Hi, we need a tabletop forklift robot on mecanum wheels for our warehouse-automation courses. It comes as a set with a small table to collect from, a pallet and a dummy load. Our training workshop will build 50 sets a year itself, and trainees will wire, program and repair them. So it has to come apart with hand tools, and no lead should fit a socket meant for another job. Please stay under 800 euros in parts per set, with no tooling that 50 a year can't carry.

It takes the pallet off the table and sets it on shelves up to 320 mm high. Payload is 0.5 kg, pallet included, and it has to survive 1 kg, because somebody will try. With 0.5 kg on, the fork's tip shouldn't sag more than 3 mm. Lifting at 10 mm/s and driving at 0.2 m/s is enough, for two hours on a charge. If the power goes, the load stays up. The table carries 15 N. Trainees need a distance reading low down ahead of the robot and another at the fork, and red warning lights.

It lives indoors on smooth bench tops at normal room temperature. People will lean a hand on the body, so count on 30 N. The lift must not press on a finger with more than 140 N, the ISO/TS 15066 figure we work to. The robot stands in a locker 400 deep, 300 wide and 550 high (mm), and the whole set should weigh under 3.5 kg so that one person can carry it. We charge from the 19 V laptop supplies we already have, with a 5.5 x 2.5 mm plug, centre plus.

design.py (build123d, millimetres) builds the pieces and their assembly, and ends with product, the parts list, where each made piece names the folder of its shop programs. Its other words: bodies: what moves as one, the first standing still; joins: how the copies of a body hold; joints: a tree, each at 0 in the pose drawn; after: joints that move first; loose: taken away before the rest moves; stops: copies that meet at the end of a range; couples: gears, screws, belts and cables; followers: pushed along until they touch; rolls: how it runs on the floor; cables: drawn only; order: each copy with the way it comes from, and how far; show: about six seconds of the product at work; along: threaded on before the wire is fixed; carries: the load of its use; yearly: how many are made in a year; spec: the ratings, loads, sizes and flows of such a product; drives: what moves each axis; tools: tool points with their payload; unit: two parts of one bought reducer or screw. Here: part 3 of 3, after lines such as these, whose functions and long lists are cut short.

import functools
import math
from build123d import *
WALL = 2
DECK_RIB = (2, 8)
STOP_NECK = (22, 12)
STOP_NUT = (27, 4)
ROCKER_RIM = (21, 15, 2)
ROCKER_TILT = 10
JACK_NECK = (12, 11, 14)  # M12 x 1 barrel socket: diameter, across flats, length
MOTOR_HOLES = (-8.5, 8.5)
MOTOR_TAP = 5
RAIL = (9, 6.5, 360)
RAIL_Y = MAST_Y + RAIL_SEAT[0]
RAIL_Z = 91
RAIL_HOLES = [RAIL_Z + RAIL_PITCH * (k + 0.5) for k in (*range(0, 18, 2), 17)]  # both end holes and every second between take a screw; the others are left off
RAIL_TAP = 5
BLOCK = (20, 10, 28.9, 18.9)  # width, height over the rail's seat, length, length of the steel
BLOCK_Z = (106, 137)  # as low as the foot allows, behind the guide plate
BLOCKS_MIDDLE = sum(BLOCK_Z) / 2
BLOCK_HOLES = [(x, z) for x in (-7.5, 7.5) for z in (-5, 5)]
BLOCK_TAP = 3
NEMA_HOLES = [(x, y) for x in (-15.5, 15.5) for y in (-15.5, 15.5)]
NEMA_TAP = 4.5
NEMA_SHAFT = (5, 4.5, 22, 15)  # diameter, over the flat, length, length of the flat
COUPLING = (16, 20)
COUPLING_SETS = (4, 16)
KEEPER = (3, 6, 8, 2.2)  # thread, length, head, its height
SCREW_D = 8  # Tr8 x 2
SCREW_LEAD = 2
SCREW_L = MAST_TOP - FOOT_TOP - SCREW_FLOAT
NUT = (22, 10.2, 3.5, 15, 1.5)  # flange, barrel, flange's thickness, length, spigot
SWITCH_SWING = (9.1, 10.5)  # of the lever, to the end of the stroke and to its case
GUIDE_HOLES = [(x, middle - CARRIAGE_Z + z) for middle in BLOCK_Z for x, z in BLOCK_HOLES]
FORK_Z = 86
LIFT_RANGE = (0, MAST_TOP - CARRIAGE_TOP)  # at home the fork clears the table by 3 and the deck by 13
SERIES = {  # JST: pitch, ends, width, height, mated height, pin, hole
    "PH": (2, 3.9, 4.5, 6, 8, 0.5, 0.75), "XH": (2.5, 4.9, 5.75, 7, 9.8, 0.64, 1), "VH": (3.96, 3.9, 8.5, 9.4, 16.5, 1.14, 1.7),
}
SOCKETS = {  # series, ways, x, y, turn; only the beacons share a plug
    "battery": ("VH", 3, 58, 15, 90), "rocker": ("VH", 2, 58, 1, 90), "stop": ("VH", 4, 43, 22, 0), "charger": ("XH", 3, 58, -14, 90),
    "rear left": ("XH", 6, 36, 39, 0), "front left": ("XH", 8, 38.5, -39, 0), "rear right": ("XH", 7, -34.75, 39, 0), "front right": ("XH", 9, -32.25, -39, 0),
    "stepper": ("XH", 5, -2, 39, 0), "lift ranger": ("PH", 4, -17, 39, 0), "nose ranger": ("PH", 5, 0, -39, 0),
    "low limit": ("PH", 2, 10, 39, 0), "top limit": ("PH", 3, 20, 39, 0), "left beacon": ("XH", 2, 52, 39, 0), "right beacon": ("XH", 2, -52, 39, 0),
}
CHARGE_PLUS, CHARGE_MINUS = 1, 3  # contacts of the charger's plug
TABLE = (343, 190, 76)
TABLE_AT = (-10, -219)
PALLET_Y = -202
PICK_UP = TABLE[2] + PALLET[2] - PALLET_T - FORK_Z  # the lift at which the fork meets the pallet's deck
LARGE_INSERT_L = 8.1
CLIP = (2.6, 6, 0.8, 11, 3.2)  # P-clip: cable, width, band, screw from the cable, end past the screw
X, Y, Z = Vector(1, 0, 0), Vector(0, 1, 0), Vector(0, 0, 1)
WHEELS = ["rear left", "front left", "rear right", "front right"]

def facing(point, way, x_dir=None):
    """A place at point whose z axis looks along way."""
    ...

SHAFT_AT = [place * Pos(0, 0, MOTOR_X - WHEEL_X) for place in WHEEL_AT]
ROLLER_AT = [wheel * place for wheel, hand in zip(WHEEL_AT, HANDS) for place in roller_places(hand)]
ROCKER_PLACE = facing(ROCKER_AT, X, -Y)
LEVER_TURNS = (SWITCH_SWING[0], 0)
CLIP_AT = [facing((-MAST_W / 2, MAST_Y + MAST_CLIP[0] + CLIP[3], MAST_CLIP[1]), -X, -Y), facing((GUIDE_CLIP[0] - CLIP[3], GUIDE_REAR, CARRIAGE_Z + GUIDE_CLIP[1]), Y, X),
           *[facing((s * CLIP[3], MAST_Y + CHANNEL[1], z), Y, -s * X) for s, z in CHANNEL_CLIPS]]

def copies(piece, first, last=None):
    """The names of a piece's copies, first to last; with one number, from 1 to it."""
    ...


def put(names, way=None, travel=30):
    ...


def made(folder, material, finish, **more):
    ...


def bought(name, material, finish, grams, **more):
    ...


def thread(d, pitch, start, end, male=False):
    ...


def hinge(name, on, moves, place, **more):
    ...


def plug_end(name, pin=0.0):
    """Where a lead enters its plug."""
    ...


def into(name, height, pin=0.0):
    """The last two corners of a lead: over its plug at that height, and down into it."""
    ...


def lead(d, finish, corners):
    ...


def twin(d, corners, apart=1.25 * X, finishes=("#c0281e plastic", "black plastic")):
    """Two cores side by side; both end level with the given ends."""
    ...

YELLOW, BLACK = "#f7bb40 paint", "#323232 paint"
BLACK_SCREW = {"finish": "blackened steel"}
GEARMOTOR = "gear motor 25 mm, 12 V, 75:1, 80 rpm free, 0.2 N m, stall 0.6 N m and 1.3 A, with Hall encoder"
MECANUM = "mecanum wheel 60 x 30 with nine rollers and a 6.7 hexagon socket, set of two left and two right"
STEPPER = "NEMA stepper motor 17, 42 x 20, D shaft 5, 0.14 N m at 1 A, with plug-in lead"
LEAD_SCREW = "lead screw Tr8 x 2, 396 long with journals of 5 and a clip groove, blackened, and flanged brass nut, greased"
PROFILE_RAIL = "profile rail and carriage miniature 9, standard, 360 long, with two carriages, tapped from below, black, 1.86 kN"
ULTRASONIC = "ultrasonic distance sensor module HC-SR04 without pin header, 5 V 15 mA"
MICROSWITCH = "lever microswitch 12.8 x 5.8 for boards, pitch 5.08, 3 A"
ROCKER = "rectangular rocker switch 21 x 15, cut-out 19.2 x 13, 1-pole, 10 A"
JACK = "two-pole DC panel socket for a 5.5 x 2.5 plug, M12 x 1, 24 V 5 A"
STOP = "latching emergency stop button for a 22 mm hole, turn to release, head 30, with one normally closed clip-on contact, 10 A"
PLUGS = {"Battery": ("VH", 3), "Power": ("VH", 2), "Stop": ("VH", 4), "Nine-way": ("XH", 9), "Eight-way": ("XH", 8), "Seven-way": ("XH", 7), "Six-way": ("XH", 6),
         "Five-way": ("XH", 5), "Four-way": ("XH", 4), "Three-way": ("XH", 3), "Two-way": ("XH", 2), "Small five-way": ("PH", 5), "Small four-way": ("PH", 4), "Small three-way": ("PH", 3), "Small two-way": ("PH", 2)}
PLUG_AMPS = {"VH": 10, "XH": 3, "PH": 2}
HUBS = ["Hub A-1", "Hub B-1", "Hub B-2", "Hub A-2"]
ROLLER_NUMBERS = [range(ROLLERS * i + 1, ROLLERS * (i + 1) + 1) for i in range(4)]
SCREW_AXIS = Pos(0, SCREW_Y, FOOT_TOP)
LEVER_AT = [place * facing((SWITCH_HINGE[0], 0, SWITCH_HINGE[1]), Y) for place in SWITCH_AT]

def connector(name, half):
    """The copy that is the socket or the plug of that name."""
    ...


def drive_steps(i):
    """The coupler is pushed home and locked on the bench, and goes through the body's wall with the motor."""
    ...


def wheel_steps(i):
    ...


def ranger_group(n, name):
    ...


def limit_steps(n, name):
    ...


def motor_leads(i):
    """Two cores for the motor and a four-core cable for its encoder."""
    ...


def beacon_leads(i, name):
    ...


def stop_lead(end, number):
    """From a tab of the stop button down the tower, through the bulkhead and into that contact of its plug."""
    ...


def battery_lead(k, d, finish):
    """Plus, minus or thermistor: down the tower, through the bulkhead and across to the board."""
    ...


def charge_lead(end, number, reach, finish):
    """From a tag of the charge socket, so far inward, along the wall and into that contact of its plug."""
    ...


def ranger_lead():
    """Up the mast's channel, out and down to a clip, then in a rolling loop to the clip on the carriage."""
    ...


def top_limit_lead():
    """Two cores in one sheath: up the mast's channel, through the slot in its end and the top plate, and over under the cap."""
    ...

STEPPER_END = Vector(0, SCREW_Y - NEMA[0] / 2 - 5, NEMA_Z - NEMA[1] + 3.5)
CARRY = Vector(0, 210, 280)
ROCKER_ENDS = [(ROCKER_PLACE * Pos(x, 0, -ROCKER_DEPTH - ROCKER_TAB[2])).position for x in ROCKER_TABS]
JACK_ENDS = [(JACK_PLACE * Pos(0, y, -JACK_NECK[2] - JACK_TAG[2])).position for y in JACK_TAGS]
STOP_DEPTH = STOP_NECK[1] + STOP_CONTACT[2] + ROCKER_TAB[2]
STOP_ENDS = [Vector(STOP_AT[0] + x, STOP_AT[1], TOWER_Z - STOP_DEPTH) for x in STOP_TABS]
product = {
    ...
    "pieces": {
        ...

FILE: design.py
        "Wheel coupler": made("wheel_coupler", "aluminium 6061-T6", "aluminium"),
        "Mast foot": made("mast_foot", "PA12", "black plastic"),
        "Mast": made("mast", "aluminium 6061-T6", "#303030 anodised aluminium"),
        "Top plate": made("top_plate", "PA12", BLACK),
        "Cap": made("cap", "PETG", "#6fc46f plastic"),
        "Nut block": made("nut_block", "aluminium 6061-T6", "#303030 anodised aluminium"),
        "Guide plate": made("guide_plate", "aluminium 5052-H32", "#303030 anodised aluminium"),
        "Carriage housing": made("carriage_housing", "PA12", BLACK),
        "Side cover": made("side_cover", "PA12", BLACK),
        "Fork": made("fork", "PLA", "#e3b53c plastic"),  # stiffer than PETG, for the long blade
        "Table top": made("table_top", "plywood", "birch plywood"),
        "Table leg": made("table_leg", "plywood", "birch plywood"),
        "Pallet": made("pallet", "PETG", "#55a055 plastic"),
        "Cube": made("cube", "PETG", "#d6d6d3 plastic"),
        "Hub A": bought(MECANUM, "ABS", "#a4a5a3 plastic", 20.6),
        "Hub B": bought(MECANUM, "ABS", "#a4a5a3 plastic", 20.6),
        "Roller tread": bought(MECANUM, "silicone", "#c4c4c2 silicone", 2),
        "Roller pin": bought(MECANUM, "steel", "zinc steel", 0.6),
        "Gearmotor": bought(GEARMOTOR, "steel", "zinc steel", 86, threads=[thread(3, 0.5, (x, 0, 0), (x, 0, -MOTOR_TAP)) for x in MOTOR_HOLES]),
        "Gearmotor encoder": bought(GEARMOTOR, "FR4", "#1f6b3a plastic", 6),
        "Gearmotor shaft": bought(GEARMOTOR, "steel", "ground steel", 2),
        "Stepper caps": bought(STEPPER, "die-cast aluminium", "black paint", 34.4, threads=[thread(3, 0.5, (x, y, 0), (x, y, -NEMA_TAP)) for x, y in NEMA_HOLES]),
        "Stepper stator": bought(STEPPER, "laminated steel", "black paint", 91.7),
        "Stepper shaft": bought(STEPPER, "stainless steel 303", "ground steel", 3.8),
        "Coupling": bought("beam coupling 16 x 20, bores 5 and 5, 0.5 N m", "aluminium", "#303030 anodised aluminium", 9, threads=[thread(3, 0.5, (COUPLING[0] / 2, 0, z), (NEMA_SHAFT[0] / 2, 0, z)) for z in COUPLING_SETS]),
        "Lead screw": bought(LEAD_SCREW, "stainless steel 304", "blackened steel", 122, threads=[thread(SCREW_D, SCREW_LEAD, (0, 0, 0), (0, 0, SCREW_L), True)]),
        "Lead nut": bought(LEAD_SCREW, "brass", "brass", 8, threads=[thread(SCREW_D, SCREW_LEAD, (0, 0, -NUT[4]), (0, 0, NUT[3] - NUT[4]))]),
        "Rail": bought(PROFILE_RAIL, "bearing steel", "blackened steel", 137, threads=[thread(3, 0.5, (0, 0, z - RAIL_Z), (0, -RAIL_TAP, z - RAIL_Z)) for z in RAIL_HOLES]),
        "Rail block": bought(PROFILE_RAIL, "bearing steel", "blackened steel", 16, threads=[thread(3, 0.5, (x, -BLOCK[1], z), (x, BLOCK_TAP - BLOCK[1], z)) for x, z in BLOCK_HOLES]),
        "Bearing inner ring": {"bought": "BEARING 625"},
        "Bearing outer ring": {"bought": "BEARING 625"},
        "Ranger": bought(ULTRASONIC, "FR4", "#1d4f9c plastic", 5),
        "Ranger eyes": bought(ULTRASONIC, "aluminium", "#101010 paint", 4),
        "Limit switch": bought(MICROSWITCH, "pbt", "black plastic", 0.5),
        "Limit lever": bought(MICROSWITCH, "stainless steel 301", "stainless steel", 0.1),
        "Power switch": bought(ROCKER, "pa66", "black plastic", 2.8),
        "Power switch rocker": bought(ROCKER, "pa66", "#ee2024 plastic", 0.9),
        "Charge socket": bought(JACK, "pa6, glass-filled", "black plastic", 2.6, threads=[thread(JACK_NECK[0], 1, (0, 0, -JACK_NECK[2]), (0, 0, 0), True)]),
        "Charge socket nut": bought(JACK, "brass, nickel-plated", "nickel", 2, threads=[thread(JACK_NECK[0], 1, (0, 0, -WALL - 4.3), (0, 0, -WALL))]),
        "Battery": bought("lithium-ion battery pack 3S, 11.1 V 2.6 Ah, 8 A, with protection board, balancer and thermistor", "lithium-ion cells in shrink sleeve", "#b4b4b0 plastic", 150),
        "Stop button": bought(STOP, "pa66", "#ee2024 plastic", 25, threads=[thread(STOP_NECK[0], 1.5, (0, 0, -STOP_NECK[1]), (0, 0, 0), True)]),
        "Stop button nut": bought(STOP, "pa66", "black plastic", 3, threads=[thread(STOP_NECK[0], 1.5, (0, 0, -WALL - STOP_NUT[1]), (0, 0, -WALL))]),
        "Stop contact": bought(STOP, "pa66", "black plastic", 14),
        "LED": {"bought": "LED 5", "finish": "red plastic"},
        "Cable clip": bought("nylon P-clip 2.6 mm, 6 wide, M3, black", "pa6", "black plastic", 0.2),
        **{f"{kind} {half}": bought(f"JST {series} connector, {ways}-way, {PLUG_AMPS[series]} A, keyed socket and plug", "pa66", "white plastic", 0.15 * ways)
           for kind, (series, ways) in PLUGS.items() for half in ("socket", "plug")},
        "Small insert": {"bought": "INSERT M2.5x4"},
        "Insert": {"bought": "INSERT M3x4"},
        "Large insert": bought("brass heat-set insert M4 x 8.1, knurl 6.3, for a hole of 5.6", "brass", "brass", 1, threads=[thread(4, 0.7, (0, 0, 0), (0, 0, -LARGE_INSERT_L))]),
        "Bearing clip": {"bought": "DIN6799 3.2"},
        "Dowel": {"bought": "ISO2338 3x10"},
        "Deck screw": {"bought": "ISO4762 M2.5x6", **BLACK_SCREW},
        "Lid screw": {"bought": "ISO4762 M2.5x8", **BLACK_SCREW},
        "Bracket screw": {"bought": "ISO4762 M2.5x4", **BLACK_SCREW},
        "Rear screw": {"bought": "ISO7380 M3x6", **BLACK_SCREW},
        "Board screw": {"bought": "ISO7380 M3x6"},
        "Motor screw": {"bought": "ISO10642 M3x6"},
        "Floor screw": {"bought": "ISO7380 M3x5"},
        "Clip screw": {"bought": "ISO7380 M3x5", **BLACK_SCREW},
        "Wheel screw": {"bought": "ISO7380 M3x16", "finish": "zinc steel"},
        "Foot screw": {"bought": "ISO7380 M4x10"},
        "Stepper screw": {"bought": "ISO4762 M3x8"},
        "Rail screw": {"bought": "ISO4762 M3x12", **BLACK_SCREW},
        "Block screw": {"bought": "ISO4762 M3x20"},
        "Fork screw": {"bought": "ISO7380 M4x18"},
        "Mast screw": {"bought": "ISO4762 M4x16"},
        "Top screw": {"bought": "ISO4762 M4x12"},
        "Housing screw": {"bought": "ISO10642 M3x10", **BLACK_SCREW},
        "Coupler set screw": {"bought": "ISO4026 M3x4"},
        "Coupling set screw": {"bought": "ISO4026 M3x4"},
        "Keeper screw": bought("washer-head thread-forming screw for plastics 3 x 6, head 8", "steel", "blackened steel", 0.7, threads=[thread(KEEPER[0], -1.3, (0, 0, 0), (0, 0, -KEEPER[1]), True)]),
        "Shim": bought("shim ring 3 x 6 x 0.5, steel, DIN 988", "steel", "steel", 0.08),
        "Ranger screw": {"bought": "TAPPING 1.6x5"},
        "Small screw": {"bought": "TAPPING 2.2x6.5", **BLACK_SCREW},
        "Table screw": {"bought": "WOOD 2x12", **BLACK_SCREW},
    },
    "bodies": {
        "frame": ["Body-1"],
        "carriage": [*copies("Rail block", len(BLOCK_Z)), "Nut block-1", "Guide plate-1", "Lead nut-1", "Carriage housing-1", "Fork-1", "Ranger-2", "Ranger eyes-2", "Cable clip-2", "Clip screw-2",
                     connector("on lift ranger", "socket"), connector("on lift ranger", "plug"), *copies("Block screw", len(GUIDE_HOLES)), *copies("Housing screw", 4), *copies("Side cover", 2), *copies("Small screw", 5, 8),
                     *copies("Ranger screw", 5, 8), *copies("Fork screw", 3), *copies("Insert", 13, 16), *copies("Large insert", 5, 7)],
        "screw": ["Stepper shaft-1", "Coupling-1", *copies("Coupling set screw", 2), "Bearing clip-1", "Lead screw-1", *copies("Bearing inner ring", 2)],
        **{f"{name} wheel": [HUBS[i], f"Gearmotor shaft-{i + 1}", f"Wheel coupler-{i + 1}", f"Coupler set screw-{i + 1}", f"Wheel screw-{i + 1}", *[f"Roller pin-{k}" for k in ROLLER_NUMBERS[i]]] for i, name in enumerate(WHEELS)},
        **{f"roller {k}": [f"Roller tread-{k}"] for numbers in ROLLER_NUMBERS for k in numbers},
        "low lever": ["Limit lever-1"],
        "top lever": ["Limit lever-2"],
        "rocker": ["Power switch rocker-1"],
        "load": ["Pallet-1", "Cube-1"],
        "table": ["Table top-1", *copies("Table leg", 2), *copies("Table screw", 8)],
    },
    # Screws that go into metal are set with a medium thread lock, the set screws and wheel screws above all.
    "joins": [
        *[[c, "Body-1", "press"] for c in copies("Small insert", 6) + copies("Insert", 6)],
        *[[c, "Tower lid-1", "press"] for c in copies("Insert", 7, 8)],
        *[[c, "Battery cradle-1", "press"] for c in copies("Insert", 9, 10)],
        *[[c, "Top plate-1", "press"] for c in copies("Insert", 11, 12)],
        *[[c, "Carriage housing-1", "press"] for c in copies("Insert", 13, 16) + copies("Large insert", 5, 7)],
        *[[c, "Mast foot-1", "press"] for c in copies("Large insert", 4)],
        ["Bearing outer ring-1", "Mast foot-1", "press"],
        ["Bearing outer ring-2", "Top plate-1", "press"],
        ["Stop contact-1", "Stop button-1", "snap"],
        ["Battery pad-1", "Tower lid-1", "glue"],
        ["Power switch-1", "Body-1", "snap"],
        ["Bearing clip-1", "Lead screw-1", "snap"],
        *[[c, "Mast-1", "press"] for c in copies("Dowel", 2)],
        *[[connector(name, "socket"), "Main board-1", "solder"] for name in SOCKETS],
        *[[connector(name, "socket"), board, "solder"] for name, board in (("on nose ranger", "Ranger-1"), ("on lift ranger", "Ranger-2"), ("on low limit", "Limit board-1"), ("on top limit", "Limit board-2"))],
        *[[f"Limit switch-{n}", f"Limit board-{n}", "solder"] for n in (1, 2)],
        ["Cube-1", "Pallet-1", "rests"],
    ],

    "joints": [
        {"name": "lift", "type": "slide", "on": "frame", "moves": "carriage", "at": (0, RAIL_Y - RAIL[1] / 2, BLOCKS_MIDDLE), "axis": (0, 0, 1), "range": LIFT_RANGE},
        hinge("lift screw", "frame", "screw", SCREW_AXIS),
        *[hinge(name, "frame", f"{name} wheel", facing(place.position, X)) for name, place in zip(WHEELS, SHAFT_AT)],
        *[hinge(f"roller {k}", f"{name} wheel", f"roller {k}", ROLLER_AT[k - 1]) for name, numbers in zip(WHEELS, ROLLER_NUMBERS) for k in numbers],
        *[hinge(name, "frame", body, place, range=(-turn, SWITCH_SWING[1] - turn)) for name, body, place, turn in zip(("low limit", "top limit"), ("low lever", "top lever"), LEVER_AT, LEVER_TURNS)],
        hinge("power", "frame", "rocker", ROCKER_PLACE * facing((0, 0, ROCKER_RIM[2] / 2), -Y), range=(0, 2 * ROCKER_TILT), holds_by=["Power switch rocker-1", "Power switch-1"]),
        # Neither of these is a joint of the robot: the table stands free on the floor over its nose, and the pallet only lies on it; the slant is the way that the fork takes it off
        {"name": "table", "type": "slide", "on": "frame", "moves": "table", "at": (*TABLE_AT, 0), "axis": (0, -1, 0), "range": (0, 340), "loose": True},
        {"name": "load", "type": "slide", "on": "table", "moves": "load", "at": (TABLE_AT[0], PALLET_Y, TABLE[2]), "axis": tuple(CARRY.normalized()), "range": (0, CARRY.length), "after": {"table": CARRY.Y}, "loose": True},
    ],
    "stops": [{"joint": "lift", "at": LIFT_RANGE[0], "between": ["Guide plate-1", "Mast foot-1"]}, {"joint": "lift", "at": LIFT_RANGE[1], "between": ["Carriage housing-1", "Top plate-1"]}],
    "couples": [{"follows": "lift screw", "drive": "lift", "ratio": -360 / SCREW_LEAD, "between": ["Lead screw-1", "Lead nut-1"], "unit": True}],
    "followers": [{"joint": name, "between": [f"Limit lever-{n}", "Carriage housing-1"], "toward": -1} for n, name in ((1, "low limit"), (2, "top limit"))],
    # Lift: the driver's trimmer is set to 0.28 V, for 0.51 A peak a coil. In quarter steps that gives 0.14 N m x 0.51 / 1.41 = 0.05 N m, and through a screw of 32 % efficiency about 50 N at stall.
    # In fresh grease (46 %) it stalls at 74 N; going down, the 14 N of weight makes that 88 N, under the 140 N that a finger may take (ISO/TS 15066). With the fork's tip caught, 74 N is 21 N m on two blocks 31 apart: 690 N each, against a static rating of 2.55 kN.
    # The screw locks itself (lead angle 5 degrees, friction angle 9). Wheels: at 11.1 V they stall at 0.55 N m, and run 63 rpm or 0.2 m/s on a level floor.
    "drives": [{"joint": "lift", "by": ["Stepper caps-1", "Stepper shaft-1"], "rated": 25, "peak": 50, "speed": 10},
               *[{"joint": name, "by": [f"Gearmotor-{i + 1}", f"Gearmotor shaft-{i + 1}"], "rated": 0.2, "peak": 0.55, "speed": 380} for i, name in enumerate(WHEELS)]],
    "tools": [{"on": "Fork-1", "at": (0, PALLET_Y, FORK_Z), "payload_kg": 0.5}],
    "carries": [{"on": ["Fork-1"], "newtons": 10}, {"on": ["Table top-1"], "newtons": 15}],
    # It also runs sideways and turns on the spot, when its wheels turn against each other; only straight travel is given
    "rolls": {"along": (0, -1, 0), "wheels": [[name, *[f"Roller tread-{k}" for k in numbers]] for name, numbers in zip(WHEELS, ROLLER_NUMBERS)]},
    # Rails: 11.1 V, 6.5 A at most, from the pack through the 7.5 A fuse F1, the rocker switch and the stop button in series, each of which cuts all drives; 5 V, 1 A from the converter U2; 3.3 V, 0.5 A from U3.
    # Charging, ahead of the switch: a 19 V supply (17 to 24 V) through the 2 A fuse F2 and the diode D1 to the charger U8, which gives 1 A up to 12.55 V for 4.4 hours at most,
    # and stops by the pack's thermistor under 0 and over 40 degrees C, whether the robot is on or off. The socket's centre pin is plus (red core, J3.1), its sleeve ground (black, J3.3).
    # A divider on the socket's side of D1 wakes U8 from 15.6 V; with the socket empty U8 is shut down, and the robot, switched off, draws under 0.1 mA.
    # Wheel motors (1.3 A at stall) and their encoders: one DRV8871 bridge each (U4 to U7) and two inputs of the controller U1, by two cores and a four-core cable.
    # Stepper (0.51 A peak a coil): A4988 module A1, four cores. Rangers: 5 V, trigger and divided echo, four cores each.
    # Limit switches: normally closed, on pulled-up inputs, two cores each. Beacons: 15 mA each from 5 V through Q1, two cores each.
    # The mast's two leads have a plug at each end, and are laid into its open channel under clips. Those of beacons, stop button and battery have 100 of slack to lay the lid aside; they are drawn taut
    "cables": [
        *[core for i in range(4) for core in motor_leads(i)],
        lead(3, "black rubber", [STEPPER_END, STEPPER_END - 5 * Y, (0, -10, 40), *into("stepper", 40)]),
        lead(CLIP[0], "black rubber", [plug_end("on nose ranger"), *into("nose ranger", plug_end("on nose ranger").Z)]),
        ranger_lead(),
        *twin(1.1, [*reversed(into("on low limit", 44)), *into("low limit", 44)], SERIES["PH"][0] / 2 * X),
        top_limit_lead(),
        *beacon_leads(0, "left beacon"),
        *beacon_leads(1, "right beacon"),
        *[stop_lead(end, number) for end, number in zip(STOP_ENDS, (3, 4))],
        *[battery_lead(k, d, finish) for k, (d, finish) in enumerate(((2.4, "#c0281e plastic"), (2.4, "black plastic"), (1.1, "white plastic")))],
        *[lead(2, "#c0281e plastic", [end, end - (8.8 - 2 * k) * X, (end.X - 8.8 + 2 * k, plug_end("rocker", 2 - 4 * k).Y, end.Z - 3), *into("rocker", end.Z - 3, 2 - 4 * k)]) for k, end in enumerate(ROCKER_ENDS)],
        charge_lead(JACK_ENDS[0], CHARGE_PLUS, 10, "#c0281e plastic"),  # centre pin
        charge_lead(JACK_ENDS[1], CHARGE_MINUS, 8, "black plastic"),  # sleeve
    ],
    # In service the lid gives the battery, the deck the board and front drives, the cap the upper switch. With the lid off, the lift comes out whole by four screws, which frees the rear drives.
    "order": [
        put(["Body-1"]),
        put(copies("Small insert", 6) + copies("Insert", 6), Z),
        ranger_group(1, "on nose ranger"),
        {"put": ["@ranger 1"], "path": [(0, 15, 0), (0, 0, 60)]},
        put(copies("Ranger screw", 4), Y, 10),
        put([connector("on nose ranger", "plug")], Y, 15),
        *[step for i in range(4) for step in drive_steps(i)],
        {"group": "board", "steps": [put(["Main board-1"]), put([connector(name, "socket") for name in SOCKETS], Z)]},
        put(["@board"], Z, 60),
        put(copies("Board screw", 6), Z),
        put(["Power switch-1", "Power switch rocker-1"], X),
        put(["Charge socket-1"], X),
        put(["Charge socket nut-1"], -X, 20),
        {"group": "cradle", "steps": [put(["Battery cradle-1"]), put(copies("Insert", 9, 10), Y)]},
        put(["@cradle"], Z, 90),
        put(copies("Rear screw", 3, 4), Y),
        put(["Battery-1"], Z, 90),
        put(["Tower front-1"], Z, 110),
        {"group": "lift", "steps": [
            put(["Mast foot-1"]),
            put(copies("Large insert", 4), -Z),
            {"group": "stepper", "steps": [put(["Stepper caps-1", "Stepper stator-1", "Stepper shaft-1"]), put(["Coupling-1"], Z), put(["Coupling set screw-1"], X)]},
            put(["@stepper"], -Z, 80),
            put(copies("Stepper screw", 4), Z, 50),
            {"group": "screw", "steps": [put(["Lead screw-1"]), put(["Bearing inner ring-1", "Bearing outer ring-1"], -Z), put(["Bearing clip-1"], -X)]},
            put(["@screw"], Z),
            put(copies("Keeper screw", 2), Z),
            put(["Coupling set screw-2"], X, 40),
            put(["Lead nut-1"], Z, 340),
            {"group": "mast", "steps": [put(["Mast-1"]), put(copies("Dowel", 2), Z), put(["Rail-1", *copies("Rail block", len(BLOCK_Z))], -Y), put(copies("Rail screw", len(RAIL_HOLES)), Y),
                                        put(["Cable clip-1"], -X), put(["Clip screw-1"], -X), put(copies("Cable clip", 3, len(CLIP_AT)), Y), put(copies("Clip screw", 3, len(CLIP_AT)), Y)]},
            put(["@mast"], Z, 450),
            put(copies("Mast screw", 2), Y),
            put(["Nut block-1"], -Y),
            {"group": "guide", "steps": [put(["Guide plate-1"]), put(["Cable clip-2"], Y), put(["Clip screw-2"], Y)]},
            put(["@guide"], -Y),
            put(copies("Block screw", len(GUIDE_HOLES)), -Y),
            *limit_steps(1, "on low limit"),
            {"group": "top", "steps": [put(["Top plate-1"]), put(copies("Insert", 11, 12), Y), put(["Bearing inner ring-2", "Bearing outer ring-2"], -Z), *limit_steps(2, "on top limit")]},
            put(["@top"], Z),
            put(copies("Top screw", 2), Z),
            put(["Cap-1"], Z),
            put(copies("Rear screw", 5, 6), Y),
            {"group": "fork", "steps": [put(["Carriage housing-1"]), put(copies("Insert", 13, 16), Y), put(copies("Large insert", 5, 7), -Z), ranger_group(2, "on lift ranger"), put(["@ranger 2"], Y, 40),
                                        put(copies("Ranger screw", 5, 8), Y), put([connector("on lift ranger", "plug")], Y), put(["Fork-1"], -Z), put(copies("Fork screw", 3), -Z)]},
            put(["@fork"], -Y, 40),
            put(copies("Housing screw", 4), Y),
            put(["Side cover-1"], X), put(copies("Small screw", 5, 6), X),
            put(["Side cover-2"], -X), put(copies("Small screw", 7, 8), -X)]},
        put(["@lift"], Z, 160),
        put(copies("Foot screw", 4), -Z),
        {"group": "lid", "steps": [put(["Tower lid-1"]), put(copies("Insert", 7, 8), Y), put(copies("Beacon", 2), -Z), put(copies("LED", 2), -Z), put(copies("Beacon strap", 2), -Z), put(copies("Small screw", 9, 12), -Z),
                                   put(["Stop button-1"], Z), put(["Stop button nut-1"], -Z), put(["Stop contact-1"], -Z), put(["Battery pad-1"], -Z)]},
        {"put": ["@lid"], "path": [(0, 0, STOP_DEPTH + WALL), (0, 100, 0)]},  # high enough for the stop button's contact to pass over the rear wall
        put(copies("Lid screw", 2), Z),
        put(copies("Rear screw", 2), Y),
        put([connector(name, "plug") for name in SOCKETS], Z, 45),
        {"put": ["Deck-1"], "path": [(0, 0, DECK_RIB[1] + 1), (0, -260, 0)]},
        put(copies("Deck screw", 4), Z),
        *[step for i in range(4) for step in wheel_steps(i)],
        {"group": "table", "steps": [put(["Table top-1"]), put(copies("Table leg", 2), -Z), put(copies("Table screw", 8), Z)]},
        put(["@table"], -Y, 200),
        put(["Pallet-1"], Z),
        put(["Cube-1"], Z),
    ],
    "show": [{"move": {"lift": PICK_UP / 2}, "seconds": 0.2}, {"move": {"roll": -160, "table": 160}, "seconds": 0.9}, {"light": True, "seconds": 0.2}, {"move": {"roll": 0, "table": 0}, "seconds": 0.9},
             {"move": {"lift": PICK_UP}, "seconds": 0.3}, {"move": {"lift": PICK_UP + CARRY.Z, "roll": -CARRY.Y, "table": CARRY.Y, "load": CARRY.length}, "seconds": 1.8},
             {"move": {"lift": PICK_UP, "roll": 0, "table": 0, "load": 0}, "seconds": 1.8}, {"move": {"lift": 0}, "seconds": 0.3}],
    "spec": {"grams": 2660, "volts": 11.1, "run_hours": 2, "mates": [["Mast foot-1", "NEMA 17"]],
             "loads": [{"on": "Fork-1", "newtons": 10, "way": (0, 0, -1), "at": (0, PALLET_Y, FORK_Z)}, {"on": "Table top-1", "newtons": 15, "way": (0, 0, -1), "at": (*TABLE_AT, TABLE[2])}]},
}
